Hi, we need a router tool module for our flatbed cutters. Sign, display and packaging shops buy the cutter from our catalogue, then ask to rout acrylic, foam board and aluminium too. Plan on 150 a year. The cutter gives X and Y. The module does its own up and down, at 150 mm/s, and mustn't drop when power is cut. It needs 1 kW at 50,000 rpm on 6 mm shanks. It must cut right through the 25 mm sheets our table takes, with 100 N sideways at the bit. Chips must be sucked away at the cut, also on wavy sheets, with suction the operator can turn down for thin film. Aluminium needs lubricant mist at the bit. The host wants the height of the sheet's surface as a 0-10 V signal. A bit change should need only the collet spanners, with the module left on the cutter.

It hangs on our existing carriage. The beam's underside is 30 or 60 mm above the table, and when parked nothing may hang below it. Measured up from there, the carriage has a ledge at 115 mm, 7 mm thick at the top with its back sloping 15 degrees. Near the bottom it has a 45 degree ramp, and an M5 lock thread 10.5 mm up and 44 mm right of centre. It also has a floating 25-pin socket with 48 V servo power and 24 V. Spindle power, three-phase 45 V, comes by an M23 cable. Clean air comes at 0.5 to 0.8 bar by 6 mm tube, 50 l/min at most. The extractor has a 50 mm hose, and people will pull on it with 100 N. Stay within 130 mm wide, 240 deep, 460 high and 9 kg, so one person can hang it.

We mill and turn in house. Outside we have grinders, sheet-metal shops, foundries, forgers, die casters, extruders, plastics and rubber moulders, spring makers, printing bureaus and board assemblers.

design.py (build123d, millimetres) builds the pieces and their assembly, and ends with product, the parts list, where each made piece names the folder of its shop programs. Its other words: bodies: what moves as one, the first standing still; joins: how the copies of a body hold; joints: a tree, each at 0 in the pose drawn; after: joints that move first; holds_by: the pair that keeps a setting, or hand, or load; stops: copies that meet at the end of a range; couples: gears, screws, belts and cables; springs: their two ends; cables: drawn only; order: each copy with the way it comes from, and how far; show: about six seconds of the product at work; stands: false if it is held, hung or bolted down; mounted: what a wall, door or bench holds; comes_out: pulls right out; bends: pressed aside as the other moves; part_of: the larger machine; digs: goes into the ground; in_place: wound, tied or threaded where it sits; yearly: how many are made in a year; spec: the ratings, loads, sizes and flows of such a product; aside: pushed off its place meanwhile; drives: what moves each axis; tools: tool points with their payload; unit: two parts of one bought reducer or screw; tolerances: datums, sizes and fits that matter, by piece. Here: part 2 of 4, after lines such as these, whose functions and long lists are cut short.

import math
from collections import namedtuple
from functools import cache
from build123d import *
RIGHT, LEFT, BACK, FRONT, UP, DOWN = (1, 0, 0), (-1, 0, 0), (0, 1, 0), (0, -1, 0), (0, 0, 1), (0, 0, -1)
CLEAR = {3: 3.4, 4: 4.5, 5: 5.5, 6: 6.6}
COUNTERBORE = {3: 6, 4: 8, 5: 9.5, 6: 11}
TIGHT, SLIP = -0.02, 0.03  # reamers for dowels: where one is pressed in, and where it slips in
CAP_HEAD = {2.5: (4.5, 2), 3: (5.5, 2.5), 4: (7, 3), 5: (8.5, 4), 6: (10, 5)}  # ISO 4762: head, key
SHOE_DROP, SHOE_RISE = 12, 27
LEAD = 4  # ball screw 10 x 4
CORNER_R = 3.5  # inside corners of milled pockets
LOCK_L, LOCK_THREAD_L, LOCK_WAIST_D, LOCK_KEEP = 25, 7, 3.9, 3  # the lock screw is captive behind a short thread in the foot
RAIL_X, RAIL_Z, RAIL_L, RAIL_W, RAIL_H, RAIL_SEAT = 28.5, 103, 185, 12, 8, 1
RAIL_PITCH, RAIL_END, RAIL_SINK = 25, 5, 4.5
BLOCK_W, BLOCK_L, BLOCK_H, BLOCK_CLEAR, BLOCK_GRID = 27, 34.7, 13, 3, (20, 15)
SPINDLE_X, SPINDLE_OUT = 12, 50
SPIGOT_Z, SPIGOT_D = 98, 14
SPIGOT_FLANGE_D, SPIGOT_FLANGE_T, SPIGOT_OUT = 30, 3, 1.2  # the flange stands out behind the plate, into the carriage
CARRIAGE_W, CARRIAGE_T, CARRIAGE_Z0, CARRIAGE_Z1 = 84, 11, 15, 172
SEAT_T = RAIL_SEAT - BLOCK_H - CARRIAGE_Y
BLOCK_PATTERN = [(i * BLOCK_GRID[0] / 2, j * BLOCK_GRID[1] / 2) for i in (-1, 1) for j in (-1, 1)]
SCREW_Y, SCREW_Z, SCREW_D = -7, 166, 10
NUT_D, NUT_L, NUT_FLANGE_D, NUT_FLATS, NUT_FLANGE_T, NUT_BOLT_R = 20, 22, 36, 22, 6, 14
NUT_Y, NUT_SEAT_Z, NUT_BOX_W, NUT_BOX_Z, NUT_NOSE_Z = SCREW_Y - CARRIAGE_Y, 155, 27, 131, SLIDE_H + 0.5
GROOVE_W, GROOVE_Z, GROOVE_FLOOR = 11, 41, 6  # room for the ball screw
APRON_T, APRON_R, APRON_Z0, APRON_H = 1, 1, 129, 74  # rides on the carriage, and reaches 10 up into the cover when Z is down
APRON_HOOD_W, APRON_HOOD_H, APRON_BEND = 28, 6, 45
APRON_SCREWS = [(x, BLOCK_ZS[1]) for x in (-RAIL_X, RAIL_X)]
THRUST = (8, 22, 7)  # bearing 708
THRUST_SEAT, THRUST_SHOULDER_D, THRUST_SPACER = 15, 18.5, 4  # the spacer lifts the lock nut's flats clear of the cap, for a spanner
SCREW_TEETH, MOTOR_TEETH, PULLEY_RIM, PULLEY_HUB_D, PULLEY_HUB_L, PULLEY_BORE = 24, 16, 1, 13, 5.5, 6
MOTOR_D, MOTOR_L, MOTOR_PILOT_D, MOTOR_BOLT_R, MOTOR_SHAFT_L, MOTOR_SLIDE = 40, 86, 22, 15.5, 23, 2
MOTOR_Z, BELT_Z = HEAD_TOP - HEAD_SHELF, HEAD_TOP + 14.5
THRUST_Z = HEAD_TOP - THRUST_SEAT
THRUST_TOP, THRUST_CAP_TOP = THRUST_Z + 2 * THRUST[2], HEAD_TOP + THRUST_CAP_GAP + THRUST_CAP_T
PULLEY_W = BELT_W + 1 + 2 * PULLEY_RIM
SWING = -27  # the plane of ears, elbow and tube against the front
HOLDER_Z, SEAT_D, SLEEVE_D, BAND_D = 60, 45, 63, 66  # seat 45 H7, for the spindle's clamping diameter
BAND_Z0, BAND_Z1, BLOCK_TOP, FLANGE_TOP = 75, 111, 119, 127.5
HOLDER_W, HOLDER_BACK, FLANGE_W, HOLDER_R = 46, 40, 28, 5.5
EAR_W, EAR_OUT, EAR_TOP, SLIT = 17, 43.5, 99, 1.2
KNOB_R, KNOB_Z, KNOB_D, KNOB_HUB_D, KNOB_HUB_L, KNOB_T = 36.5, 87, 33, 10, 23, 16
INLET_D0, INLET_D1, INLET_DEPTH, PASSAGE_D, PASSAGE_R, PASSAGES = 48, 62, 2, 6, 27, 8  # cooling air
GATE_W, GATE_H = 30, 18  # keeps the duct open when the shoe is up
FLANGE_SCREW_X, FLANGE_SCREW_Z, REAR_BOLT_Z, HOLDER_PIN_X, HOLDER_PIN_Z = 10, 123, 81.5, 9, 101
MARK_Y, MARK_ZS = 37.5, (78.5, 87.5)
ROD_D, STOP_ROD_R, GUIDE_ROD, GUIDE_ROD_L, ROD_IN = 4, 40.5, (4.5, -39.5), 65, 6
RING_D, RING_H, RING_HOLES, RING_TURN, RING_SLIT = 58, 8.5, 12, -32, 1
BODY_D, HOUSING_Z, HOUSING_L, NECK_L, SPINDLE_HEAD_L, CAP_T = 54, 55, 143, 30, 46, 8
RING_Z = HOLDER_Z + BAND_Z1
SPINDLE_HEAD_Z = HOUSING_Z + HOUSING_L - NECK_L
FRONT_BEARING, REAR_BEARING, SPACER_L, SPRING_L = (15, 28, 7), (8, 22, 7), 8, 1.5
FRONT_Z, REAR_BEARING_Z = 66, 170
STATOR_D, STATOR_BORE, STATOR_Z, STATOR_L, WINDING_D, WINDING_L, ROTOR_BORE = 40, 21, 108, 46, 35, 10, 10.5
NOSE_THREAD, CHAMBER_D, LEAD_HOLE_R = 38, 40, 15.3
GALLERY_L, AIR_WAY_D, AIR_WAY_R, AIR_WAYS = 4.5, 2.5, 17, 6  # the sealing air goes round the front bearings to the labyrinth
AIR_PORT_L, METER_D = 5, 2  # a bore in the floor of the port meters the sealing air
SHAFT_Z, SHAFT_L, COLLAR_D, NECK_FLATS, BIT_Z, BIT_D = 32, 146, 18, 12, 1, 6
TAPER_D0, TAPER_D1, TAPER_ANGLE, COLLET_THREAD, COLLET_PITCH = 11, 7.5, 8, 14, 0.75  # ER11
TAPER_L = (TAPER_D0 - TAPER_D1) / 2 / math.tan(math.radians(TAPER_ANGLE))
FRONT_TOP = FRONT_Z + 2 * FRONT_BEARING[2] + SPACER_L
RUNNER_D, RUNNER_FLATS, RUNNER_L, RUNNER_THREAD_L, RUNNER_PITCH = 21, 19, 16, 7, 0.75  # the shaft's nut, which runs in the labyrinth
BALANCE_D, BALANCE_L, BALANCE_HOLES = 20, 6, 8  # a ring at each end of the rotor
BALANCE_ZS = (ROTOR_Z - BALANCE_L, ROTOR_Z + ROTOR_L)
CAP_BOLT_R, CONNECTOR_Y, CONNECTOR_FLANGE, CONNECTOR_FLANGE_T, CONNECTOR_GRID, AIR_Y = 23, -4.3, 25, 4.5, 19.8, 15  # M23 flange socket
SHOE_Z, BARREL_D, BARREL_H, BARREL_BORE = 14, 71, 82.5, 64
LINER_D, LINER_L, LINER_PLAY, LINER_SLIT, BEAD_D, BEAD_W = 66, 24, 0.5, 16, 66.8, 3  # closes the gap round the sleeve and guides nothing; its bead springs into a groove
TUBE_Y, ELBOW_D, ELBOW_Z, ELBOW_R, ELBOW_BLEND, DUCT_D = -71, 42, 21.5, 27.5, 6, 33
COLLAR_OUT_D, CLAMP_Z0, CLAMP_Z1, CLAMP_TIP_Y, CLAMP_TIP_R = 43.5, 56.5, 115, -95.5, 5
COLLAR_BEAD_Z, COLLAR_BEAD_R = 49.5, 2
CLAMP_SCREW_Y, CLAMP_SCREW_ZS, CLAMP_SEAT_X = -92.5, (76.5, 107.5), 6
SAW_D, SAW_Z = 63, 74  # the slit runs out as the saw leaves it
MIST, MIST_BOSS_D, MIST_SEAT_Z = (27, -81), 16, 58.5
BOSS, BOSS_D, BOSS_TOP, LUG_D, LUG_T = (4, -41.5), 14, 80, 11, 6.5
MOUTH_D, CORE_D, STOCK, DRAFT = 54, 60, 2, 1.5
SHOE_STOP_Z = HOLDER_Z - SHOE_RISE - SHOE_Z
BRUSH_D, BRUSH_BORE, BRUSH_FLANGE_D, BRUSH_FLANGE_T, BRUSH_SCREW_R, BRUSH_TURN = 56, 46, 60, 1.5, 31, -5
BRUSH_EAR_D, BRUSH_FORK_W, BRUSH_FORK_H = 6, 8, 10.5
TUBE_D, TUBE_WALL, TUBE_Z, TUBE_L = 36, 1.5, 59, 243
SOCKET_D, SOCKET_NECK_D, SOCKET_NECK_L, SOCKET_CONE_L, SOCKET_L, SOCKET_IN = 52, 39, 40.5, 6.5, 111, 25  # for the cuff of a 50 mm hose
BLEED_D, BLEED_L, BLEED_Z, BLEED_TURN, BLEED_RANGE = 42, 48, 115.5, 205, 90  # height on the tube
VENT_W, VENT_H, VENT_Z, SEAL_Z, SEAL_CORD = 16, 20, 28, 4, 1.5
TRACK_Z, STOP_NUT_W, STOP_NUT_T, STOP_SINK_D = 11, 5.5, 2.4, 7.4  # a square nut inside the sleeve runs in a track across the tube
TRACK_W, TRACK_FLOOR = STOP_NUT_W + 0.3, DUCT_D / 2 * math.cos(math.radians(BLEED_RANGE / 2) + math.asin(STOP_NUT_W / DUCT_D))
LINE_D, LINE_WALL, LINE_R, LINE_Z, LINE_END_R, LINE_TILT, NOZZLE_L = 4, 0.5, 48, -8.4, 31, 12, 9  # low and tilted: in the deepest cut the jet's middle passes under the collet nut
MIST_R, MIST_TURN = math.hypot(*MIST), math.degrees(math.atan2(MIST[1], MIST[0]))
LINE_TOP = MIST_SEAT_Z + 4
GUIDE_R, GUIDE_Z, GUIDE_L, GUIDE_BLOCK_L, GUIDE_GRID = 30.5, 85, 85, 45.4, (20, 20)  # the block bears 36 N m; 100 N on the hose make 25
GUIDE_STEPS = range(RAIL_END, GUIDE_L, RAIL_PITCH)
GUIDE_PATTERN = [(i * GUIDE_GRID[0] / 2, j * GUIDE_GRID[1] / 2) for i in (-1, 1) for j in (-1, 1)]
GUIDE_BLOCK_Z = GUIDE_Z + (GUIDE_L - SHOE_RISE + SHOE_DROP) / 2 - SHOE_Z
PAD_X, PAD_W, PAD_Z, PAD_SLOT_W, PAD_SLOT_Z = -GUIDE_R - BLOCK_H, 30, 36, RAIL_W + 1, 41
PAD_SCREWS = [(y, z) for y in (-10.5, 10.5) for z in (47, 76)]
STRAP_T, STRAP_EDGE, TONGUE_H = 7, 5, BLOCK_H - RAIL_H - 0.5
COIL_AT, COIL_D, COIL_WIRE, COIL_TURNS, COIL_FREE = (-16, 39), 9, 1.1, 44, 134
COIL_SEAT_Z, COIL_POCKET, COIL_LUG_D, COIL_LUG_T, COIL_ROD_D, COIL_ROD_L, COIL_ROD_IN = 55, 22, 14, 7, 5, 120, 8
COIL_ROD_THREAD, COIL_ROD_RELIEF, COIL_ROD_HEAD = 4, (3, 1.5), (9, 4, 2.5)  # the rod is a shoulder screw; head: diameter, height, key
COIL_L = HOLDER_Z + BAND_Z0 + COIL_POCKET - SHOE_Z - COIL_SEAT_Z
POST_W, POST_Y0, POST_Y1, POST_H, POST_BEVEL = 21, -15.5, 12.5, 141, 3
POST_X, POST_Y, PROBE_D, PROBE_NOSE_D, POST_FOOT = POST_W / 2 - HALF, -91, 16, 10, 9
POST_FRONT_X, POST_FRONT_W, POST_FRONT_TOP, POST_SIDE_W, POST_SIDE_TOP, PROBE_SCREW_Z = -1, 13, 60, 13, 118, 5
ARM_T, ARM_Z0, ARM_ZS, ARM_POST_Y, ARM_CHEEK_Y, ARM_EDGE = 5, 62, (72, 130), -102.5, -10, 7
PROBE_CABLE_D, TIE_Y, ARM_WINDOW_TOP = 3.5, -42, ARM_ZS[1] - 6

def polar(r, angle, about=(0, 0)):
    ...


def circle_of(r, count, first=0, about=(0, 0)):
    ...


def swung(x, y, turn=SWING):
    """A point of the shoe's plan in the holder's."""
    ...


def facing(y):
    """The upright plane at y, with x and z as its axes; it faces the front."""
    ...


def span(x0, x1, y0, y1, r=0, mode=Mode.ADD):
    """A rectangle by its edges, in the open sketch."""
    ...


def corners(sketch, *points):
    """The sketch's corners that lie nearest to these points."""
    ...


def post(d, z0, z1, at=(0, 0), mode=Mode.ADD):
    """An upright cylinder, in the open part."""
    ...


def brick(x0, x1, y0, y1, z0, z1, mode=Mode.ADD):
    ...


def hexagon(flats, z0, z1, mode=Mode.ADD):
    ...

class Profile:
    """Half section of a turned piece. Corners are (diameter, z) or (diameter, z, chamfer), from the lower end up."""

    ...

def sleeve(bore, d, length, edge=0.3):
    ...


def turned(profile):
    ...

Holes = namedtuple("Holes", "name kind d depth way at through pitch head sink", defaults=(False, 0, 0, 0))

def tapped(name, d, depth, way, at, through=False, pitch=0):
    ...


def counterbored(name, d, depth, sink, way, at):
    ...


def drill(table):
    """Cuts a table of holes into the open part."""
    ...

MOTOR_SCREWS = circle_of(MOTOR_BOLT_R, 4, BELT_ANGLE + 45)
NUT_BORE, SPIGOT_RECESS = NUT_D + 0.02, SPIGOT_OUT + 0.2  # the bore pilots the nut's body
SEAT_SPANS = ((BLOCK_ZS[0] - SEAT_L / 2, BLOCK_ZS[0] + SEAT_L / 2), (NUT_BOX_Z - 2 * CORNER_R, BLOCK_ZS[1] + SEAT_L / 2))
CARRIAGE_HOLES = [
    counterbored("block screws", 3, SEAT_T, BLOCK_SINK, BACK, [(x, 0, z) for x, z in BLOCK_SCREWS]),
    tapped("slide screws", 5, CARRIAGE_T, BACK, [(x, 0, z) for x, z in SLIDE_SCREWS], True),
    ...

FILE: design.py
def make_carriage():
    half, box = CARRIAGE_W / 2, NUT_BOX_W / 2
    with BuildPart() as carriage:
        with BuildSketch(facing(0)):
            span(-half, half, CARRIAGE_Z0, CARRIAGE_Z1, 2)
            span(-box - 1.5, box + 1.5, NUT_SEAT_Z, CARRIAGE_Z1 + 10, CORNER_R, Mode.SUBTRACT)
        extrude(amount=-CARRIAGE_T)
        for z0, z1 in SEAT_SPANS:
            brick(-half, half, SEAT_T, CARRIAGE_T, z0, z1, Mode.SUBTRACT)
        with BuildSketch(facing(CARRIAGE_T)):
            span(-GROOVE_W / 2, GROOVE_W / 2, GROOVE_Z, NUT_BOX_Z, CORNER_R)
        extrude(amount=CARRIAGE_T - GROOVE_FLOOR, mode=Mode.SUBTRACT)
        with BuildSketch(facing(0)):
            span(-box, box, NUT_BOX_Z, NUT_SEAT_Z, 2)
        extrude(amount=-NUT_Y - NUT_FLANGE_D / 2)
        with BuildSketch(facing(0)):
            span(-box, box, NUT_NOSE_Z, NUT_SEAT_Z, 2)
        extrude(amount=NUT_FLANGE_D / 2 - NUT_Y)
        with BuildSketch(facing(0)):
            with Locations((SPINDLE_X, SPIGOT_Z)):
                Circle(SPIGOT_FLANGE_D / 2)
        extrude(amount=-SPIGOT_RECESS, mode=Mode.SUBTRACT)
        post(NUT_BORE, NUT_BOX_Z - 0.5, NUT_SEAT_Z, (0, NUT_Y), Mode.SUBTRACT)
        drill(CARRIAGE_HOLES)
    return carriage.part


APRON_ROOT_X, APRON_SETBACK = APRON_HOOD_W / 2 + APRON_HOOD_H / math.tan(math.radians(APRON_BEND)), math.tan(math.radians(APRON_BEND / 2))


def make_apron():
    """A hood over the ball nut, with a wing on each side. The origin lies on the carriage's face."""
    half, hood, t = CARRIAGE_W / 2, APRON_HOOD_W / 2, APRON_T
    back = [(-APRON_ROOT_X, 0), (-hood, -APRON_HOOD_H), (hood, -APRON_HOOD_H), (APRON_ROOT_X, 0)]
    front = [(x + math.copysign(t * APRON_SETBACK, x), y - t) for x, y in back]
    with BuildPart() as apron:
        with BuildSketch() as section:
            Polygon((-half, -t), *front, (half, -t), (half, 0), *back[::-1], (-half, 0), align=None)
            fillet(corners(section, back[0], back[3], front[1], front[2]), APRON_R + t)
            fillet(corners(section, front[0], front[3], back[1], back[2]), APRON_R)
        extrude(amount=APRON_H)
        drill([Holes("screws", "drill", CLEAR[3], t, FRONT, [(x, 0, z - APRON_Z0) for x, z in APRON_SCREWS], True)])
    return apron.part


KNOB_WAY = (*swung(-1, 0), 0)
GUIDE_SEAT_W, GUIDE_SEAT_Z = RAIL_W + 0.1, GUIDE_Z - HOLDER_Z - CORNER_R
PASSAGE_AT = circle_of(PASSAGE_R, PASSAGES, SWING - 90 + 180 / PASSAGES)
STOP_ROD_AT, GUIDE_ROD_AT = swung(0, STOP_ROD_R), swung(*GUIDE_ROD)
HOLDER_HOLES = [
    Holes("air passages", "drill", PASSAGE_D, BAND_Z1 - INLET_DEPTH, DOWN, [(x, y, BAND_Z1 - INLET_DEPTH) for x, y in PASSAGE_AT], True),
    tapped("stop rod", 3, ROD_IN + 1.5, UP, [(*STOP_ROD_AT, BAND_Z0)]),
    Holes("guide rod", "ream", ROD_D + TIGHT, ROD_IN, UP, [(*GUIDE_ROD_AT, BAND_Z0)]),
    tapped("spring's rod", COIL_ROD_THREAD, COIL_ROD_IN + 1.5, UP, [(*COIL_AT, BAND_Z0 + COIL_POCKET)]),
    Holes("flange screws", "drill", CLEAR[4], SPINDLE_OUT - HOLDER_BACK, FRONT, [(x, SPINDLE_OUT, FLANGE_SCREW_Z) for x in (-FLANGE_SCREW_X, FLANGE_SCREW_X)], True),
    tapped("rear bolt", 6, 15, FRONT, [(0, SPINDLE_OUT, REAR_BOLT_Z)]),
    Holes("dowels", "ream", 4 + SLIP, 7, FRONT, [(x, SPINDLE_OUT, HOLDER_PIN_Z) for x in (-HOLDER_PIN_X, HOLDER_PIN_X)]),
    Holes("side marks", "drill", 2, 1.2, LEFT, [(HOLDER_W / 2, MARK_Y, z) for z in MARK_ZS]),
]
COIL_POCKET_HOLE = Holes("spring's pocket", "flat", COIL_D + 1, COIL_POCKET, UP, [(*COIL_AT, BAND_Z0)])
GUIDE_HOLES = tapped("rail screws", 3, 5.5, (*swung(1, 0), 0), [(*swung(-GUIDE_R, 0), GUIDE_Z - HOLDER_Z + z) for z in GUIDE_STEPS])
KNOB_HOLES = [
    Holes("knob's seat", "flat", KNOB_HUB_D + 2, 12, KNOB_WAY, [(*swung(EAR_W / 2 + 12, -KNOB_R), KNOB_Z)]),
    Holes("knob's stud", "drill", CLEAR[6], EAR_W / 2, KNOB_WAY, [(*swung(EAR_W / 2, -KNOB_R), KNOB_Z)]),
    tapped("knob's thread", 6, EAR_W / 2 + 4, KNOB_WAY, [(*swung(0, -KNOB_R), KNOB_Z)], True),
]


def holder_plan(ears):
    with BuildSketch(mode=Mode.PRIVATE) as plan:
        Circle(BAND_D / 2)
        span(-HOLDER_W / 2, HOLDER_W / 2, 0, HOLDER_BACK)
        span(-HOLDER_W / 2, FLANGE_W / 2, 0, SPINDLE_OUT)  # full on the left, round the spring
        roots = [(-HOLDER_W / 2, BAND_D / 3), (HOLDER_W / 2, BAND_D / 3), (FLANGE_W / 2, HOLDER_BACK)]
        if ears:
            Rectangle(EAR_W, EAR_OUT, rotation=SWING, align=(Align.CENTER, Align.MAX))
            roots += [swung(s * EAR_W / 2, -BAND_D / 2) for s in (-1, 1)]
        fillet(corners(plan, *roots), HOLDER_R)
    return plan.sketch


def gate_plan():
    with BuildSketch(mode=Mode.PRIVATE) as plan:
        Rectangle(GATE_W, SLEEVE_D / 2 + 1, rotation=SWING, align=(Align.CENTER, Align.MAX))
    return plan.sketch


def make_holder():
    with BuildPart() as holder:
        revolve(Profile([(SLEEVE_D, 0, 1), (SLEEVE_D, BAND_Z0)]).sketch(), Axis.Z)
        extrude(Plane.XY.offset(BAND_Z0) * holder_plan(True), amount=EAR_TOP - BAND_Z0)
        extrude(Plane.XY.offset(EAR_TOP) * holder_plan(False), amount=BAND_Z1 - EAR_TOP)
        with BuildSketch(Plane.XY.offset(BAND_Z1)) as block:
            span(-HOLDER_W / 2, HOLDER_W / 2, 22, HOLDER_BACK)
            span(-FLANGE_W / 2, FLANGE_W / 2, HOLDER_BACK, SPINDLE_OUT)
            fillet(corners(block, (-FLANGE_W / 2, HOLDER_BACK), (FLANGE_W / 2, HOLDER_BACK)), HOLDER_R)
            Circle(INLET_D1 / 2, mode=Mode.SUBTRACT)
        extrude(amount=BLOCK_TOP - BAND_Z1)
        brick(-FLANGE_W / 2, FLANGE_W / 2, HOLDER_BACK, SPINDLE_OUT, BLOCK_TOP, FLANGE_TOP)
        with BuildSketch(Plane.XY.offset(BAND_Z1)):  # inlet of the cooling air, under the stop ring
            Circle(INLET_D1 / 2)
            Circle(INLET_D0 / 2, mode=Mode.SUBTRACT)
        extrude(amount=-INLET_DEPTH, mode=Mode.SUBTRACT)
        revolve(Profile([(SEAT_D, 0), (SEAT_D, BAND_Z1 - 0.5), (SEAT_D + 1, BAND_Z1)]).sketch(), Axis.Z, mode=Mode.SUBTRACT)
        drill([*HOLDER_HOLES, *KNOB_HOLES, COIL_POCKET_HOLE, GUIDE_HOLES])
        extrude(gate_plan(), amount=GATE_H, mode=Mode.SUBTRACT)
        with BuildSketch(Plane((*swung(-GUIDE_R, 0), 0), x_dir=UP, z_dir=KNOB_WAY)):  # seat of the shoe's rail
            span(GUIDE_SEAT_Z, BAND_Z1 + CORNER_R, -GUIDE_SEAT_W / 2, GUIDE_SEAT_W / 2, CORNER_R)
        extrude(amount=BAND_D / 2 - GUIDE_R, mode=Mode.SUBTRACT)
        with BuildSketch():
            Rectangle(SLIT, EAR_OUT + 1, rotation=SWING, align=(Align.CENTER, Align.MAX))
        extrude(amount=BAND_Z1, mode=Mode.SUBTRACT)
    return holder.part


STOP_ROD_L = HOLDER_Z + BAND_Z0 - (SHOE_Z + BARREL_H - LUG_T - SHOE_DROP)
STOP_ROD_HEAD_D, STOP_ROD_HEAD_T, STOP_ROD_SLOT, STOP_ROD_RELIEF = 6, 2.5, (0.8, 1.2), 1.5
STOP_ROD = Profile([(STOP_ROD_HEAD_D, -STOP_ROD_HEAD_T, 0.6), (STOP_ROD_HEAD_D, 0), (ROD_D, 0), (ROD_D, STOP_ROD_L, 0.2), (2.3, STOP_ROD_L),
                    (2.3, STOP_ROD_L + STOP_ROD_RELIEF), (3, STOP_ROD_L + STOP_ROD_RELIEF), (3, STOP_ROD_L + ROD_IN, 0.35)])


def make_stop_rod():
    with BuildPart() as rod:
        revolve(STOP_ROD.sketch(), Axis.Z)
        brick(-STOP_ROD_HEAD_D, STOP_ROD_HEAD_D, -STOP_ROD_SLOT[0] / 2, STOP_ROD_SLOT[0] / 2, -STOP_ROD_HEAD_T, STOP_ROD_SLOT[1] - STOP_ROD_HEAD_T, Mode.SUBTRACT)
    return rod.part


# ================================================================ spindle
RING = sleeve(SEAT_D + 0.02, RING_D, RING_H)
RING_ANGLES = [(k + 0.5) * 360 / RING_HOLES for k in range(RING_HOLES)]
RING_SCREW_ANGLES = RING_ANGLES[2::4]
RING_WALL = (RING_D - SEAT_D) / 2
RING_HOLE_TABLE = [
    tapped("set screw", 3, RING_WALL + 0.2, (*polar(-1, a), 0), [(*polar(RING_D / 2, a), RING_H / 2)], True) if a in RING_SCREW_ANGLES
    else Holes("spanner hole", "drill", 2.8, 4, (*polar(-1, a), 0), [(*polar(RING_D / 2, a), RING_H / 2)]) for a in RING_ANGLES]


def make_stop_ring():
    with BuildPart() as ring:
        revolve(RING.sketch(), Axis.Z)
        drill(RING_HOLE_TABLE)
        brick(0, RING_D, -RING_SLIT / 2, RING_SLIT / 2, 0, RING_H, Mode.SUBTRACT)
    return ring.part


RELIEF = 1.5  # width of the reliefs behind the shaft's threads
SHOULDER_Z, SEAT_Z0, SEAT_Z1 = RING_Z + RING_H - HOUSING_Z, FRONT_Z - HOUSING_Z, FRONT_TOP - HOUSING_Z
HOUSING_WAIST_D, WAIST_TOP, WINDING_ROOM_D, GALLERY_D, GALLERY_Z = 24.5, SEAT_Z1 + 4, 38, NOSE_THREAD + 0.4, SEAT_Z0 - GALLERY_L
HOUSING = Profile(
    [(SEAT_D - 0.02, 0, 1.5), (SEAT_D - 0.02, SHOULDER_Z), (BODY_D, SHOULDER_Z, 0.3), (BODY_D, HOUSING_L, 0.4)],
    [(NOSE_THREAD, 0), (NOSE_THREAD, GALLERY_Z), (GALLERY_D, GALLERY_Z), (GALLERY_D, SEAT_Z0), (FRONT_BEARING[1], SEAT_Z0, 0.4),
     (FRONT_BEARING[1], SEAT_Z1), (HOUSING_WAIST_D, SEAT_Z1), (HOUSING_WAIST_D, WAIST_TOP), (WINDING_ROOM_D, WAIST_TOP), (WINDING_ROOM_D, STATOR_Z - HOUSING_Z),
     (STATOR_D, STATOR_Z - HOUSING_Z), (STATOR_D, HOUSING_L, 0.5)])  # the inside
CAP_SCREWS, LEAD_WAYS = circle_of(CAP_BOLT_R, 4, 45), circle_of(LEAD_HOLE_R, 4, 45)
HOUSING_HOLES = [
    tapped("screws of head and cap", 3, 6, DOWN, [(x, y, HOUSING_L) for x, y in CAP_SCREWS]),
    Holes("sealing air's ways", "drill", AIR_WAY_D, WAIST_TOP - SEAT_Z0, UP, [(x, y, SEAT_Z0) for x, y in circle_of(AIR_WAY_R, AIR_WAYS)], True),
]


def make_spindle_housing():
    with BuildPart() as housing:
        revolve(HOUSING.sketch(), Axis.Z)
        drill(HOUSING_HOLES)
    return housing.part


HEAD_L, HEAD_FLOOR_Z, HEAD_ROOM_D = NECK_L + SPINDLE_HEAD_L, NECK_L + 3, 17  # the room over the rear bearing is blind, so no air blows through it
SPRING_SEAT_Z = REAR_BEARING_Z + REAR_BEARING[2] + SPRING_L - SPINDLE_HEAD_Z
PILOT_D, PILOT_WAIST_D, PILOT_WAIST = STATOR_D - 0.015, STATOR_D - 2, (9, 24)  # two short ground lands in the housing's ground bore, fitted with assembly paste
SPINDLE_HEAD = Profile(
    [(PILOT_D, 0, 0.8), (PILOT_D, PILOT_WAIST[0]), *[(PILOT_WAIST_D, z) for z in PILOT_WAIST], (PILOT_D, PILOT_WAIST[1]), (PILOT_D, NECK_L), (BODY_D, NECK_L, 0.4), (BODY_D, HEAD_L, 0.4)],
    [(REAR_BEARING[1] + 0.01, 0, 0.5), (REAR_BEARING[1] + 0.01, SPRING_SEAT_Z), (HEAD_ROOM_D, SPRING_SEAT_Z), (HEAD_ROOM_D, NECK_L), (0, NECK_L), (0, HEAD_FLOOR_Z),
     (CHAMBER_D, HEAD_FLOOR_Z), (CHAMBER_D, HEAD_L, 0.4)])  # the inside
SPINDLE_HEAD_HOLES = [
    Holes("cap screws", "drill", 4, SPINDLE_HEAD_L, DOWN, [(x, y, HEAD_L) for x, y in CAP_SCREWS], True),
    Holes("lead ways", "drill", 5, HEAD_FLOOR_Z, UP, [(x, y, 0) for x, y in LEAD_WAYS], True),
]


def make_spindle_head():
    with BuildPart() as head:
        revolve(SPINDLE_HEAD.sketch(), Axis.Z)
        drill(SPINDLE_HEAD_HOLES)
    return head.part


CAP_PILOT, CAP_SINK, CAP_NOTCH_ANGLE = 2, 3.2, -78
SPINDLE_CAP = Profile([(CHAMBER_D - 0.04, -CAP_PILOT, 0.4), (CHAMBER_D - 0.04, 0), (BODY_D, 0, 0.4), (BODY_D, CAP_T, 0.5)])
CONNECTOR_SCREWS = [(i * CONNECTOR_GRID / 2, j * CONNECTOR_GRID / 2) for i in (-1, 1) for j in (-1, 1)]
SPINDLE_CAP_HOLES = [
    counterbored("screws", 3, CAP_T, CAP_SINK, DOWN, [(x, y, CAP_T) for x, y in CAP_SCREWS]),
    Holes("connector", "drill", 18, CAP_T + CAP_PILOT, DOWN, [(0, CONNECTOR_Y, CAP_T)], True),
    tapped("connector screws", 2.5, 6.5, DOWN, [(x, y + CONNECTOR_Y, CAP_T) for x, y in CONNECTOR_SCREWS]),
    tapped("sealing air", 5, AIR_PORT_L, DOWN, [(0, AIR_Y, CAP_T)]),
    Holes("metering bore", "drill", METER_D, CAP_T + CAP_PILOT, DOWN, [(0, AIR_Y, CAP_T)], True),
    Holes("index notch", "flat", 3, 2.5, DOWN, [(*polar(BODY_D / 2 - 0.5, CAP_NOTCH_ANGLE), CAP_T)]),
]


def make_spindle_cap():
    with BuildPart() as cap:
        revolve(SPINDLE_CAP.sketch(), Axis.Z)
        drill(SPINDLE_CAP_HOLES)
    return cap.part


NOSE_BORE, NOSE_GROOVE_D, NOSE_GROOVES, NOSE_STEP_D = RUNNER_D + 0.4, 24, ((1.2, 2.7), (3.8, 5.3)), FRONT_BEARING[1] - 0.4  # labyrinth
NOSE_CAP = Profile(
    [(NOSE_THREAD, 0, 0.7), (NOSE_THREAD, GALLERY_Z, 0.7), (NOSE_STEP_D, GALLERY_Z), (NOSE_STEP_D, SEAT_Z0)],
    [(NOSE_BORE, 0, 0.3), *[p for z0, z1 in NOSE_GROOVES for p in ((NOSE_BORE, z0), (NOSE_GROOVE_D, z0), (NOSE_GROOVE_D, z1), (NOSE_BORE, z1))],
     (NOSE_BORE, GALLERY_Z), (HOUSING_WAIST_D, GALLERY_Z), (HOUSING_WAIST_D, SEAT_Z0)])  # flush in the housing, clear of the chips' way
NOSE_HOLES = [
    Holes("pin spanner", "drill", 3, 2.5, UP, [(x, y, 0) for x, y in circle_of(15.5, 2)]),
    *[Holes("sealing air's feed", "drill", AIR_WAY_D, 2, (*polar(-1, a), 0), [(*polar(NOSE_STEP_D / 2, a), SEAT_Z0 - GALLERY_L / 2)], True) for a in range(0, 360, 360 // AIR_WAYS)],
]


def make_nose_cap():
    with BuildPart() as cap:
        revolve(NOSE_CAP.sketch(), Axis.Z)
        drill(NOSE_HOLES)
    return cap.part


# The front bearings and their nut go on from the collet's end, the rotor and its rings from the tail: a bearing is changed with the rotor left on.
COLLET_THREAD_L, FLATS_Z, FLATS_TOP, SHANK_ROOM = 8, 9.5, 15.5, 24
NUT_THREAD_Z, COLLAR_Z, ROTOR_SEAT_Z, TAIL_Z = (z - SHAFT_Z for z in (FRONT_Z - RUNNER_L, FRONT_TOP, BALANCE_ZS[0], REAR_BEARING_Z))
JOURNAL_Z, RELIEF_DROP = NUT_THREAD_Z + RUNNER_THREAD_L + RELIEF, 1.2
BEARING_OVER = 0.002  # each bearing is picked by its marked bore for 2 to 6 um of interference
JOURNAL_D, TAIL_D = FRONT_BEARING[0] + BEARING_OVER, REAR_BEARING[0] + BEARING_OVER  # the nut clamps the front pair, the spring holds the rear one on its shoulder
ROTOR_SEAT_D = ROTOR_BORE + 0.02  # shrink fit
SHAFT = Profile(
    [(COLLET_THREAD, 0, 0.5), (COLLET_THREAD, COLLET_THREAD_L), (COLLET_THREAD - RELIEF_DROP, COLLET_THREAD_L), (COLLET_THREAD - RELIEF_DROP, FLATS_Z), (COLLET_THREAD, FLATS_Z),
     (COLLET_THREAD, NUT_THREAD_Z), (FRONT_BEARING[0], NUT_THREAD_Z + 0.5), (FRONT_BEARING[0], JOURNAL_Z - RELIEF), (FRONT_BEARING[0] - RELIEF_DROP, JOURNAL_Z - RELIEF),
     (FRONT_BEARING[0] - RELIEF_DROP, JOURNAL_Z), (JOURNAL_D, JOURNAL_Z), (JOURNAL_D, COLLAR_Z), (COLLAR_D, COLLAR_Z), (COLLAR_D, ROTOR_SEAT_Z, 0.3),
     (ROTOR_SEAT_D, ROTOR_SEAT_Z), (ROTOR_SEAT_D, TAIL_Z, 0.3), (TAIL_D, TAIL_Z), (TAIL_D, SHAFT_L, 0.5)],
    [(TAPER_D0, 0), (TAPER_D1, TAPER_L), (TAPER_D1, SHANK_ROOM), (0, SHANK_ROOM), (0, SHAFT_L)])


def spanner_flats(across, z0, z1):
    """Cuts two flats on the open part."""
    for y in (-across / 2 - 3, across / 2):
        brick(-across, across, y, y + 3, z0, z1, Mode.SUBTRACT)


def make_spindle_shaft():
    with BuildPart() as shaft:
        revolve(SHAFT.sketch(), Axis.Z)
        spanner_flats(NECK_FLATS, FLATS_Z, FLATS_TOP)
    return shaft.part


RUNNER_BORE, RUNNER_RELIEF_D, RUNNER_FLATS_L = FRONT_BEARING[0] + 0.02, FRONT_BEARING[0] + 0.4, 4.5  # the bore centres the nut on the journal
SHAFT_NUT = Profile(
    [(RUNNER_D, 0, 0.3), (RUNNER_D, RUNNER_L - 1, 0.3), (COLLAR_D, RUNNER_L - 1), (COLLAR_D, RUNNER_L)],
    [(FRONT_BEARING[0], 0), (FRONT_BEARING[0], RUNNER_THREAD_L), (RUNNER_RELIEF_D, RUNNER_THREAD_L), (RUNNER_RELIEF_D, RUNNER_THREAD_L + RELIEF),
     (RUNNER_BORE, RUNNER_THREAD_L + RELIEF), (RUNNER_BORE, RUNNER_L, 0.3)])


def make_shaft_nut():
    with BuildPart() as nut:
        revolve(SHAFT_NUT.sketch(), Axis.Z)
        spanner_flats(RUNNER_FLATS, 0, RUNNER_FLATS_L)
    return nut.part


BALANCE_RING = sleeve(ROTOR_BORE, BALANCE_D, BALANCE_L)
BALANCE_TABLE = [tapped("balancing screw", 3, (BALANCE_D - ROTOR_BORE) / 2 + 0.3, (*polar(-1, a), 0), [(*polar(BALANCE_D / 2, a), BALANCE_L / 2)], True)
                 for a in range(0, 360, 360 // BALANCE_HOLES)]


def make_balance_ring():
    with BuildPart() as ring:
        revolve(BALANCE_RING.sketch(), Axis.Z)
        drill(BALANCE_TABLE)
    return ring.part


INNER_SPACER = sleeve(FRONT_BEARING[0] + 0.03, COLLAR_D, SPACER_L, 0.2)  # lapped to suit, so that the pair has 25 N of preload as fitted
OUTER_SPACER = sleeve(HOUSING_WAIST_D, FRONT_BEARING[1] - 0.06, SPACER_L, 0.2)


def make_inner_spacer():
    return turned(INNER_SPACER)


def make_outer_spacer():
    return turned(OUTER_SPACER)


# ================================================================ shoe
def drafted(z0, z1, reach=60):
    """The room between two heights, narrowing by the draft on both sides of the parting plane x = 0."""
    lean = reach * math.tan(math.radians(DRAFT))
    with BuildPart(mode=Mode.PRIVATE) as room:
        with BuildSketch(Plane.XZ):
            Polygon((0, z0), (reach, z0 + lean), (reach, z1 - lean), (0, z1), (-reach, z1 - lean), (-reach, z0 + lean), align=None)
        extrude(amount=3 * reach, both=True)
    return room.part


def slab(plan, z0, z1):
    """A plan between two heights, with drafted ends."""
    room = drafted(z0, z1)
    with BuildPart(mode=Mode.PRIVATE) as body:
        extrude(Plane.XY.offset(z0 - 1) * plan, amount=z1 - z0 + 2, dir=UP)
        add(room, mode=Mode.INTERSECT)
    return body.part


def duct(d, top):
    """Out of the barrel, round the bend and up the tube's axis."""
    bend_y, bend_z = TUBE_Y + ELBOW_R, ELBOW_Z + ELBOW_R
    with BuildPart(mode=Mode.PRIVATE) as pipe:
        with BuildSketch(Plane((0, bend_y, ELBOW_Z), x_dir=DOWN, z_dir=BACK)) as section:
            Circle(d / 2)
        revolve(section.sketch, Axis((0, bend_y, bend_z), LEFT), 90)
        extrude(section.sketch, amount=-bend_y)
        if top > bend_z:
            post(d, bend_z, top, (0, TUBE_Y))
    return pipe.part


COIL_ON_SHOE = swung(*COIL_AT, -SWING)


@cache
def shoe_casting():
    """The shoe as cast, solid, with stock on the faces that are machined."""
    with BuildSketch() as collar:
        with Locations((0, TUBE_Y)):
            Circle(COLLAR_OUT_D / 2)
    with BuildSketch() as clamp:
        flank = MIST[1] - MIST_BOSS_D / 2
        Polygon((0, CLAMP_TIP_Y - CLAMP_TIP_R), (CLAMP_TIP_R - 1, CLAMP_TIP_Y - CLAMP_TIP_R + 0.3), (MIST[0] - 6, flank - 0.8), (MIST[0], flank + 0.1), MIST,
                (MIST[0], flank + MIST_BOSS_D - 0.1), (MIST[0] - 8, flank + MIST_BOSS_D + 1), (0, TUBE_Y), polar(COLLAR_OUT_D / 2 - 0.2, 215, (0, TUBE_Y)),
                (1 - CLAMP_TIP_R, CLAMP_TIP_Y - CLAMP_TIP_R + 0.3), align=None)
        with Locations(MIST):
            Circle(MIST_BOSS_D / 2)
        add(collar.sketch)
        fillet([v for v in clamp.vertices() if abs(abs(v.X) - CLAMP_TIP_R + 1) < 0.01 and v.Y < CLAMP_TIP_Y], 3)
        fillet(corners(clamp, (MIST[0] - 6, flank - 0.8), (COLLAR_OUT_D / 2, TUBE_Y - 1.5)), 3)
    with BuildSketch() as boss:
        Circle(BARREL_D / 2 - 0.1)
        with Locations((0, TUBE_Y)):
            Circle(COLLAR_OUT_D / 2 - 0.1)
        span(-BOSS[0], BOSS[0] + 3.5, TUBE_Y, 0)
        with Locations(BOSS):
            Circle(BOSS_D / 2)
        fillet(corners(boss, (-BOSS[0], -BARREL_D / 2), (-BOSS[0], TUBE_Y + COLLAR_OUT_D / 2)), 3)
        span(-BARREL_D, BARREL_D, -BARREL_D / 2 + 6, BARREL_D, mode=Mode.SUBTRACT)
        span(-BARREL_D, BARREL_D, 2 * TUBE_Y, TUBE_Y + COLLAR_OUT_D / 2 - 4, mode=Mode.SUBTRACT)
    with BuildSketch() as lug:
        with Locations((0, STOP_ROD_R)):
            Circle(LUG_D / 2)
        Polygon((LUG_D / 2 - 0.1, STOP_ROD_R + 0.8), (0.1 - LUG_D / 2, STOP_ROD_R + 0.8), (-LUG_D / 2 - 1.5, CORE_D / 2), (LUG_D / 2 + 1.5, CORE_D / 2), align=None)
    with BuildSketch() as pad:  # for the guide's strap
        Polygon((PAD_X - STOCK, -PAD_W / 2), (-MOUTH_D / 2, -PAD_W / 2 - 0.6), (-MOUTH_D / 2, PAD_W / 2 + 0.6), (PAD_X - STOCK, PAD_W / 2), align=None)
        Circle(BARREL_D / 2 - 0.1)
        fillet(corners(pad, (-CORE_D / 2, -PAD_W / 2), (-CORE_D / 2, PAD_W / 2)), 3)
        span(-BARREL_D / 4, BARREL_D, -BARREL_D, BARREL_D, mode=Mode.SUBTRACT)
    with BuildSketch() as seat:  # lug under the spring
        x, y = COIL_ON_SHOE
        with Locations(COIL_ON_SHOE):
            Circle(COIL_LUG_D / 2)
        Polygon((x, y + COIL_LUG_D / 2 - 0.05), (x, y - COIL_LUG_D / 2 + 0.05), (0, y - COIL_LUG_D / 2 - 1), (0, BARREL_D / 2 - 0.1), align=None)
    elbow, room = duct(ELBOW_D, ELBOW_Z + ELBOW_R + 2), drafted(-STOCK - 1, BARREL_H + STOCK + 1)
    parts = [slab(collar.sketch, ELBOW_Z + ELBOW_R - 0.5, CLAMP_Z1), slab(clamp.sketch, CLAMP_Z0 - 0.5, CLAMP_Z1 + STOCK + 1),
             slab(boss.sketch, ELBOW_Z + 12, BOSS_TOP + STOCK), slab(lug.sketch, BARREL_H - LUG_T, BARREL_H + STOCK + 1),
             slab(pad.sketch, PAD_Z - 1, BARREL_H + STOCK + 1), slab(seat.sketch, COIL_SEAT_Z - COIL_LUG_T, COIL_SEAT_Z + STOCK + 0.5)]
    with BuildPart() as casting:
        post(BARREL_D, -20, BARREL_H + 20)
        add(elbow)
        fillet([e for e in casting.edges() if e.geom_type == GeomType.BSPLINE], ELBOW_BLEND)
        add(room, mode=Mode.INTERSECT)
        for part in parts:
            add(part)
        with BuildSketch(Plane.YZ.offset(ELBOW_D / 2 - 3)) as root:  # dressed pad on the elbow
            with Locations((-40, ELBOW_Z + 1)):
                Ellipse(7, 10)
        with BuildSketch(Plane.YZ.offset(ELBOW_D / 2 + 0.8)) as face:
            with Locations((-40, ELBOW_Z + 1)):
                Ellipse(5.5, 8.5)
        loft()
        with Locations((0, TUBE_Y, COLLAR_BEAD_Z)):  # bead where the collar meets the elbow
            Torus(ELBOW_D / 2 - 0.5, COLLAR_BEAD_R)
    return casting.part


@cache
def shoe_core(prints):
    """The sand core: barrel and duct, with prints of that length at the three mouths."""
    barrel = Profile([(MOUTH_D, -STOCK - 1 - prints), (MOUTH_D, 9), (CORE_D, SHOE_STOP_Z + 4), (CORE_D, BARREL_H + STOCK + 1 + prints)])
    pipe = duct(DUCT_D, CLAMP_Z1 + STOCK + 1 + prints)
    with BuildPart() as core:
        revolve(barrel.sketch(), Axis.Z)
        add(pipe)
    return core.part


BRUSH_SCREWS = circle_of(BRUSH_SCREW_R, 3, BRUSH_TURN)
TUBE_SEAT_D, MIST_THREAD, LINE_THREAD = TUBE_D + 0.2, 10, 8
SAW_Y = TUBE_Y - TUBE_D / 2 + 2 - SAW_D / 2

SHOE_HOLES = [
    Holes("stop rod", "drill", CLEAR[ROD_D], LUG_T + 0.3, DOWN, [(0, STOP_ROD_R, BARREL_H)], True),
    Holes("guide rod", "drill", CLEAR[ROD_D], BOSS_TOP - ELBOW_Z - DUCT_D / 2 + 2, DOWN, [(*GUIDE_ROD, BOSS_TOP)], True),
    tapped("strap screws", 4, 8.5, RIGHT, [(PAD_X, y, z) for y, z in PAD_SCREWS]),
    Holes("spring's seat", "flat", COIL_D + 1, STOCK, DOWN, [(*COIL_ON_SHOE, COIL_SEAT_Z + STOCK)]),
    Holes("spring's rod", "drill", COIL_ROD_D + 1, COIL_LUG_T, DOWN, [(*COIL_ON_SHOE, COIL_SEAT_Z)], True),
    tapped("lubricant coupling", MIST_THREAD, 9, DOWN, [(*MIST, CLAMP_Z1)], pitch=1),
    Holes("lubricant passage", "drill", 5, CLAMP_Z1 - MIST_SEAT_Z - 6, DOWN, [(*MIST, CLAMP_Z1)]),
    Holes("line fitting's seat", "flat", 12, 3, UP, [(*MIST, MIST_SEAT_Z - 3)]),
    tapped("line fitting", LINE_THREAD, 8, UP, [(*MIST, MIST_SEAT_Z)], pitch=1),
    Holes("brush's ears", "flat", BRUSH_EAR_D, BRUSH_FLANGE_T, UP, [(x, y, 0) for x, y in BRUSH_SCREWS]),
    tapped("brush screws", 3, 6, UP, [(x, y, BRUSH_FLANGE_T) for x, y in BRUSH_SCREWS]),
    Holes("clamp screws' seats", "flat", COUNTERBORE[3], 16, LEFT, [(CLAMP_SEAT_X + 16, CLAMP_SCREW_Y, z) for z in CLAMP_SCREW_ZS]),
    Holes("clamp screws", "drill", CLEAR[3], CLAMP_SEAT_X, LEFT, [(CLAMP_SEAT_X, CLAMP_SCREW_Y, z) for z in CLAMP_SCREW_ZS]),
    tapped("clamp threads", 3, 14, LEFT, [(0, CLAMP_SCREW_Y, z) for z in CLAMP_SCREW_ZS], True),
]
LINER_Z, BEAD_GROOVE_D, BEAD_GROOVE_W = BARREL_H - LINER_L, BEAD_D + 0.2, BEAD_W + 0.2
BARREL_BORES = Profile([(BARREL_BORE, SHOE_STOP_Z), (BARREL_BORE, LINER_Z), (BEAD_GROOVE_D, LINER_Z), (BEAD_GROOVE_D, LINER_Z + BEAD_GROOVE_W), (LINER_D, LINER_Z + BEAD_GROOVE_W),
                        (LINER_D, BARREL_H - 0.4), (LINER_D + 0.8, BARREL_H)])
COLLAR_CLEAR_D = COLLAR_OUT_D + 1  # the cutter that faces barrel and boss keeps this far round the collar


def make_shoe():
    casting, core = shoe_casting(), shoe_core(5)
    with BuildPart() as shoe:
        add(casting)
        add(core, mode=Mode.SUBTRACT)
        brick(-60, 60, -120, 60, -10, 0, Mode.SUBTRACT)
        brick(-60, 60, -120, 60, CLAMP_Z1, CLAMP_Z1 + 10, Mode.SUBTRACT)
        post(BARREL_D + 40, BARREL_H, BARREL_H + 10, (0, 10), Mode.SUBTRACT)
        with BuildSketch(Plane.XY.offset(BOSS_TOP)):
            span(-20, 20, TUBE_Y, -20)
            Circle(BARREL_D / 2 + 0.5, mode=Mode.SUBTRACT)
            with Locations((0, TUBE_Y)):
                Circle(COLLAR_CLEAR_D / 2, mode=Mode.SUBTRACT)
        extrude(amount=10, mode=Mode.SUBTRACT)
        revolve(BARREL_BORES.sketch(), Axis.Z, mode=Mode.SUBTRACT)
        brick(PAD_X - 10, PAD_X, -PAD_W, PAD_W, 0, CLAMP_Z1, Mode.SUBTRACT)
        with BuildSketch(Plane.YZ.offset(PAD_X)):  # way for the rail
            span(-PAD_SLOT_W / 2, PAD_SLOT_W / 2, PAD_SLOT_Z, CLAMP_Z1, CORNER_R)
        extrude(amount=-PAD_X - GUIDE_R, mode=Mode.SUBTRACT)
        post(BRUSH_FLANGE_D, 0, BRUSH_FLANGE_T, mode=Mode.SUBTRACT)
        post(TUBE_SEAT_D, TUBE_Z, CLAMP_Z1, (0, TUBE_Y), Mode.SUBTRACT)
        drill(SHOE_HOLES)
        with BuildSketch(Plane.YZ):
            with Locations((SAW_Y, SAW_Z + 30)):
                SlotCenterToCenter(60, SAW_D, rotation=90)
        extrude(amount=SLIT / 2, both=True, mode=Mode.SUBTRACT)
    return shoe.part


STRAP_Z0, STRAP_Z1, TONGUE_W = PAD_Z + 2, GUIDE_BLOCK_Z + GUIDE_GRID[1] / 2 + STRAP_EDGE, PAD_SLOT_W - 0.1
STRAP_HOLES = [
    Holes("shoe's screws", "drill", CLEAR[4], STRAP_T, FRONT, [(x, 0, z) for x, z in PAD_SCREWS], True),
    Holes("block's screws", "drill", CLEAR[3], STRAP_T, FRONT, [(x, 0, GUIDE_BLOCK_Z + z) for x, z in GUIDE_PATTERN], True),
]


def make_guide_strap():
    """Joins the shoe to its guide block; its tongue lies in the rail's way and closes it. The origin lies on its seat, level with the shoe's mouth."""
    with BuildPart() as strap:
        with BuildSketch(facing(0)):
            span(-PAD_W / 2, PAD_W / 2, STRAP_Z0, STRAP_Z1, 2)
        extrude(amount=STRAP_T)
        with BuildSketch(facing(0)):
            span(-TONGUE_W / 2, TONGUE_W / 2, PAD_SLOT_Z + 0.1, BARREL_H, CORNER_R)
        extrude(amount=-TONGUE_H)
        drill(STRAP_HOLES)
    return strap.part


def make_shoe_spring():
    return turned(Profile([(COIL_D, 0), (COIL_D, COIL_L)], [(COIL_D - 2 * COIL_WIRE, 0), (COIL_D - 2 * COIL_WIRE, COIL_L)]))


LINER = Profile([(BEAD_D, 0, 0.5), (BEAD_D, BEAD_W), (LINER_D, BEAD_W), (LINER_D, LINER_L)], [(SLEEVE_D + LINER_PLAY, 0), (SLEEVE_D + LINER_PLAY, LINER_L, 0.5)])


def make_liner():
    with BuildPart() as liner:
        revolve(LINER.sketch(), Axis.Z)
        brick(-LINER_D, 0, -LINER_SLIT / 2, LINER_SLIT / 2, 0, LINER_L, Mode.SUBTRACT)
    return liner.part


def vent(plane):
    with BuildSketch(plane, mode=Mode.PRIVATE) as window:
        RectangleRounded(VENT_W, VENT_H, CORNER_R)
    return window.sketch


def make_suction_tube():
    with BuildPart() as tube:
        with BuildSketch(Plane.XY.rotated((0, 0, -45))):
            Circle(TUBE_D / 2)
            Circle(TUBE_D / 2 - TUBE_WALL, mode=Mode.SUBTRACT)
        extrude(amount=TUBE_L)
        extrude(vent(Plane.YZ.shift_origin((0, 0, BLEED_Z + VENT_Z))), amount=TUBE_D, mode=Mode.SUBTRACT)
        brick(TRACK_FLOOR, TUBE_D, -TUBE_D, TUBE_D, BLEED_Z + TRACK_Z - TRACK_W / 2, BLEED_Z + TRACK_Z + TRACK_W / 2, Mode.SUBTRACT)  # track of the sleeve's nut
    return tube.part


BLEED_BORE, SEAL_GROOVE_D, SEAL_GROOVE_W = TUBE_D + 0.3, TUBE_D + 2.7, 2  # the rings are squeezed 10 % and greased: the sleeve turns with 0.5 N m, dry with 1.3
STOP_NUT_R = math.sqrt(BLEED_BORE ** 2 - STOP_NUT_W ** 2) / 2
SEAL_ZS = (SEAL_Z, BLEED_L - SEAL_Z)
BLEED = Profile(
    [(BLEED_D, 0, 0.5), (BLEED_D, BLEED_L, 0.5)],
    [(BLEED_BORE, 0, 0.4), *[(d, z + s * SEAL_GROOVE_W / 2) for z in SEAL_ZS for d, s in ((BLEED_BORE, -1), (SEAL_GROOVE_D, -1), (SEAL_GROOVE_D, 1), (BLEED_BORE, 1))], (BLEED_BORE, BLEED_L, 0.4)])
BLEED_HOLES = [Holes("screw", "drill", CLEAR[3], 3.2, (*polar(-1, BLEED_RANGE / 2), 0), [(*polar(BLEED_D / 2, BLEED_RANGE / 2), TRACK_Z)], True, head=STOP_SINK_D)]


def make_bleed_sleeve():
    with BuildPart() as ring:
        revolve(BLEED.sketch(), Axis.Z)
        extrude(vent(Plane.YZ.shift_origin((0, 0, VENT_Z))), amount=BLEED_D, mode=Mode.SUBTRACT)
        drill(BLEED_HOLES)
    return ring.part


HOSE_SOCKET = Profile(
    [(SOCKET_NECK_D, 0, 0.3), (SOCKET_NECK_D, SOCKET_NECK_L), (SOCKET_D, SOCKET_NECK_L + SOCKET_CONE_L), (SOCKET_D, SOCKET_L, 0.6)],
    [(TUBE_SEAT_D, 0, 0.4), (TUBE_SEAT_D, SOCKET_IN), (DUCT_D, SOCKET_IN), (DUCT_D, SOCKET_NECK_L + 1), (SOCKET_D - 4, SOCKET_NECK_L + SOCKET_CONE_L + 4), (SOCKET_D - 4, SOCKET_L, 0.5)])


def make_hose_socket():
    return turned(HOSE_SOCKET)


LINE_KNEE = polar(LINE_R, LINE_TILT - 90)  # where the bend ends, from its centre
LINE_DROP = LINE_TOP - LINE_Z + LINE_KNEE[1] - (MIST_R - LINE_END_R - LINE_R + LINE_KNEE[0]) * math.tan(math.radians(LINE_TILT))


def make_lubricant_line():
    """From its upper end down, and round toward -x."""
    with BuildPart() as line:
        with BuildLine(Plane.XZ) as path:
            Line((0, 0), (0, -LINE_DROP))
            CenterArc((-LINE_R, -LINE_DROP), LINE_R, 0, LINE_TILT - 90)
            Line((LINE_KNEE[0] - LINE_R, LINE_KNEE[1] - LINE_DROP), (LINE_END_R - MIST_R, LINE_Z - LINE_TOP))
        with BuildSketch():
            Circle(LINE_D / 2)
            Circle(LINE_D / 2 - LINE_WALL, mode=Mode.SUBTRACT)
        sweep(path=path.wire())
    return line.part


NOZZLE_STEM, NOZZLE_BORE = 4, 1.4
NOZZLE = Profile([(LINE_D - 2 * LINE_WALL - 0.05, -NOZZLE_STEM, 0.2), (LINE_D - 2 * LINE_WALL - 0.05, 0), (LINE_D, 0), (LINE_D, 2), (2.4, NOZZLE_L)], [(NOZZLE_BORE, -NOZZLE_STEM), (NOZZLE_BORE, NOZZLE_L)])


def make_nozzle():
    return turned(NOZZLE)


# ================================================================ surface probe
POST_HOLES = [
    Holes("probe", "flat", PROBE_D + 0.2, POST_H - POST_FOOT, DOWN, [(0, 0, POST_H)]),
    Holes("probe's nose", "drill", PROBE_NOSE_D + 0.1, POST_FOOT, UP, [(0, 0, 0)], True),
    tapped("probe screw", 3, POST_W / 2 - 4.5, LEFT, [(POST_W / 2, 0, PROBE_SCREW_Z)], True),
    tapped("arm screws", 4, 9, RIGHT, [(-POST_W / 2, ARM_POST_Y - POST_Y, z) for z in ARM_ZS]),
]


def make_probe_post():
    with BuildPart() as leg:
        with BuildSketch() as plan:
            span(-POST_W / 2, POST_W / 2, POST_Y0, POST_Y1)
            chamfer(corners(plan, (POST_W / 2, POST_Y0)), POST_BEVEL)
        extrude(amount=POST_H)
        with BuildSketch(facing(POST_Y0)):
            span(POST_FRONT_X - POST_FRONT_W / 2, POST_FRONT_X + POST_FRONT_W / 2, POST_FOOT, POST_FRONT_TOP, CORNER_R)
        extrude(amount=POST_Y0, mode=Mode.SUBTRACT)
        with BuildSketch(Plane.YZ):
            span(-POST_SIDE_W / 2, POST_SIDE_W / 2, POST_FOOT, POST_SIDE_TOP, CORNER_R)
        extrude(amount=POST_W / 2, mode=Mode.SUBTRACT)
        drill(POST_HOLES)
    return leg.part


def make_probe_arm():
    """Flat, with the product's y and z as its axes."""
    with BuildPart() as arm:
        with BuildSketch():
            span(ARM_POST_Y - ARM_EDGE, ARM_CHEEK_Y + ARM_EDGE, ARM_Z0, POST_H, 4)
            span(ARM_POST_Y + 26, ARM_CHEEK_Y - 16, ARM_ZS[0] + 6, ARM_WINDOW_TOP, 8, Mode.SUBTRACT)
            with Locations(*[(y, z) for y in (ARM_POST_Y, ARM_CHEEK_Y) for z in ARM_ZS]):
                Circle(CLEAR[4] / 2, mode=Mode.SUBTRACT)
        extrude(amount=ARM_T)
    return arm.part


# ================================================================ bought parts
@cache
def make_cap_screw(d, length):
    head, key = CAP_HEAD[d]
    with BuildPart() as screw:
        revolve(Profile([(d, -length, 0.12 * d), (d, 0), (head, 0), (head, d, 0.1 * d)]).sketch(), Axis.Z)
        hexagon(key, 0.45 * d, d, Mode.SUBTRACT)
    return screw.part


@cache
def make_button_screw(d, length):
    head, high, key = 1.9 * d, 0.55 * d, {3: 2, 4: 2.5}[d]
    with BuildPart() as screw:
        with BuildSketch(Plane.XZ):
            with BuildLine():
                Polyline((0.4 * d, high), (0, high), (0, -length), (0.38 * d, -length), (d / 2, 0.12 * d - length), (d / 2, 0), (head / 2, 0), (head / 2, 0.08 * d))
                RadiusArc((head / 2, 0.08 * d), (0.4 * d, high), -d)
            make_face()
        revolve(axis=Axis.Z)
        hexagon(key, 0.2 * d, high, Mode.SUBTRACT)
    return screw.part


def make_lock_screw():
    head, key = CAP_HEAD[5]
    with BuildPart() as screw:
        revolve(Profile([(5, -LOCK_L, 0.6), (5, LOCK_THREAD_L - LOCK_L), (LOCK_WAIST_D, LOCK_THREAD_L - LOCK_L), (LOCK_WAIST_D, 0), (head, 0), (head, 5, 0.5)]).sketch(), Axis.Z)
        hexagon(key, 2.25, 5, Mode.SUBTRACT)
    return screw.part


def make_spring_rod():
    (head, high, key), (neck, relief), d = COIL_ROD_HEAD, COIL_ROD_RELIEF, COIL_ROD_THREAD
    with BuildPart() as rod:
        revolve(Profile([(head, -high, 0.4), (head, 0), (COIL_ROD_D, 0), (COIL_ROD_D, COIL_ROD_L), (neck, COIL_ROD_L), (neck, COIL_ROD_L + relief),
                         (d, COIL_ROD_L + relief), (d, COIL_ROD_L + COIL_ROD_IN, 0.5)]).sketch(), Axis.Z)
        hexagon(key, -high, key - high, Mode.SUBTRACT)
    return rod.part


@cache
def make_countersunk_screw(d, length):
    with BuildPart() as screw:
        revolve(Profile([(d, -length, 0.1 * d), (d, -0.62 * d), (2.24 * d, 0)]).sketch(), Axis.Z)
        hexagon(2, -0.44 * d, 0, Mode.SUBTRACT)
    return screw.part


@cache
def make_set_screw(d, length):
    with BuildPart() as screw:
        revolve(Profile([(d, -length, 0.12 * d), (d, 0)]).sketch(), Axis.Z)
        hexagon(d / 2, -0.4 * length, 0, Mode.SUBTRACT)
    return screw.part


@cache
def make_dowel(d, length):
    return turned(Profile([(d, 0, 0.1 * d), (d, length, 0.1 * d)]))


def make_ring(bore, d, length):
    return turned(Profile([(d, 0), (d, length)], [(bore, 0), (bore, length)]))


def make_nut(d, flats, high):
    with BuildPart() as nut:
        hexagon(flats, 0, high)
        revolve(Profile([(flats, 0), (1.16 * flats, 0.2 * high), (1.16 * flats, 0.8 * high), (flats, high)], [(d, 0), (d, high)]).sketch(), Axis.Z, mode=Mode.INTERSECT)
    return nut.part


def make_square_nut():
    with BuildPart() as nut:
        brick(-STOP_NUT_W / 2, STOP_NUT_W / 2, -STOP_NUT_W / 2, STOP_NUT_W / 2, 0, STOP_NUT_T)
        post(3, 0, STOP_NUT_T, mode=Mode.SUBTRACT)
    return nut.part


@cache
def make_bearing_ring(size, outer, sealed=False):
    """The outer ring with its track and seals, or the inner ring with the balls."""
    bore, d, width = size
    pitch_r, ball_r, land = (bore + d) / 4, (d - bore) * 0.14, (d - bore) * 0.1
    with BuildPart() as ring:
        if outer:
            revolve(sleeve(2 * (pitch_r + land), d, width, 0.2).sketch(), Axis.Z)
            with Locations((0, 0, width / 2)):
                Torus(pitch_r, ball_r + 0.03, mode=Mode.SUBTRACT)
            for z in (0.3, width - 0.8) if sealed else ():
                revolve(Profile([(d - 1, z), (d - 1, z + 0.5)], [(2 * (pitch_r - land) + 0.2, z + dz) for dz in (0, 0.5)]).sketch(), Axis.Z)
        else:
            revolve(sleeve(bore, 2 * (pitch_r - land), width, 0.2).sketch(), Axis.Z)
            with Locations((0, 0, width / 2)), PolarLocations(pitch_r, 9):
                Sphere(ball_r)
    return ring.part


def rail_section(play):
    with BuildSketch(mode=Mode.PRIVATE) as section:
        span(-RAIL_W / 2 - play, RAIL_W / 2 + play, -RAIL_H - play, 0)
        for x in (-RAIL_W / 2, RAIL_W / 2):
            span(x - 1.2 + play, x + 1.2 - play, -RAIL_H + 1.5 + play, -RAIL_H + 3.5 - play, mode=Mode.SUBTRACT)
    return section.sketch


def make_guide_rail(length, steps):
    with BuildPart() as rail:
        extrude(rail_section(0), amount=length)
        drill([Holes("screws", "drill", 3.5, RAIL_H, BACK, [(0, -RAIL_H, z) for z in steps], True, head=6, sink=RAIL_SINK)])
    return rail.part


BLOCK_THREADS, GUIDE_THREADS = (tapped("screws", 3, 3.5, BACK, [(x, -BLOCK_H, z) for x, z in pattern]) for pattern in (BLOCK_PATTERN, GUIDE_PATTERN))


def make_guide_block(length, threads):
    with BuildPart() as block:
        brick(-BLOCK_W / 2, BLOCK_W / 2, -BLOCK_H, -BLOCK_CLEAR, -length / 2, length / 2)
        extrude(rail_section(0.03), amount=length, both=True, mode=Mode.SUBTRACT)
        drill([threads])
    return block.part


JOURNAL_0 = THRUST_Z - SCREW_Z
LOCK_THREAD_0 = THRUST_TOP + THRUST_SPACER - 1 - SCREW_Z
PULLEY_0 = BELT_Z - PULLEY_W / 2 - SCREW_Z
SCREW_L = PULLEY_0 + PULLEY_W + PULLEY_HUB_L
FLAT_X = PULLEY_BORE / 2 - 0.5


def make_ball_screw():
    with BuildPart() as screw:
        turns = [p for k in range(1, int(JOURNAL_0 / LEAD) - 3) for p in ((SCREW_D, k * LEAD - 1), (SCREW_D - 1.6, k * LEAD), (SCREW_D, k * LEAD + 1))]
        revolve(Profile([(SCREW_D, 0, 0.5), *turns, (SCREW_D, JOURNAL_0), (THRUST[0], JOURNAL_0), (THRUST[0], PULLEY_0, 0.3), (PULLEY_BORE, PULLEY_0), (PULLEY_BORE, SCREW_L, 0.4)]).sketch(), Axis.Z)
        brick(FLAT_X, PULLEY_BORE, -PULLEY_BORE, PULLEY_BORE, PULLEY_0 + 2, SCREW_L, Mode.SUBTRACT)
    return screw.part


def make_ball_nut():
    with BuildPart() as nut:
        with BuildSketch():
            Circle(NUT_FLANGE_D / 2)
            Rectangle(NUT_FLATS, NUT_FLANGE_D, mode=Mode.INTERSECT)
            with Locations((0, -NUT_BOLT_R), (0, NUT_BOLT_R)):
                Circle(CLEAR[4] / 2, mode=Mode.SUBTRACT)
        extrude(amount=NUT_FLANGE_T)
        post(NUT_D, -NUT_L, 0)
        post(SCREW_D + 0.1, -NUT_L, NUT_FLANGE_T, mode=Mode.SUBTRACT)
    return nut.part


MOTOR_THREADS = tapped("screws", 3, 6, DOWN, [(x, y, 0) for x, y in MOTOR_SCREWS])
MOTOR_ROTOR = [(PULLEY_BORE, -MOTOR_L + 6), (PULLEY_BORE, -52), (20, -52), (20, -12), (PULLEY_BORE, -12)]


def make_z_motor():
    """From the face down: winding, brake, encoder."""
    seams = [p for z in (-74, -56, -6) for p in ((MOTOR_D, z - 0.3), (MOTOR_D - 0.6, z), (MOTOR_D, z + 0.3))]
    with BuildPart() as motor:
        revolve(Profile([(MOTOR_D, -MOTOR_L, 1), *seams, (MOTOR_D, 0, 0.4), (MOTOR_PILOT_D, 0), (MOTOR_PILOT_D, 2, 0.4)]).sketch(), Axis.Z)
        revolve(Profile([(d + 0.1, z + (0.1 if k > 2 else -0.1)) for k, (d, z) in enumerate(MOTOR_ROTOR)] + [(PULLEY_BORE + 0.1, 2)]).sketch(), Axis.Z, mode=Mode.SUBTRACT)
        drill([MOTOR_THREADS])
    return motor.part
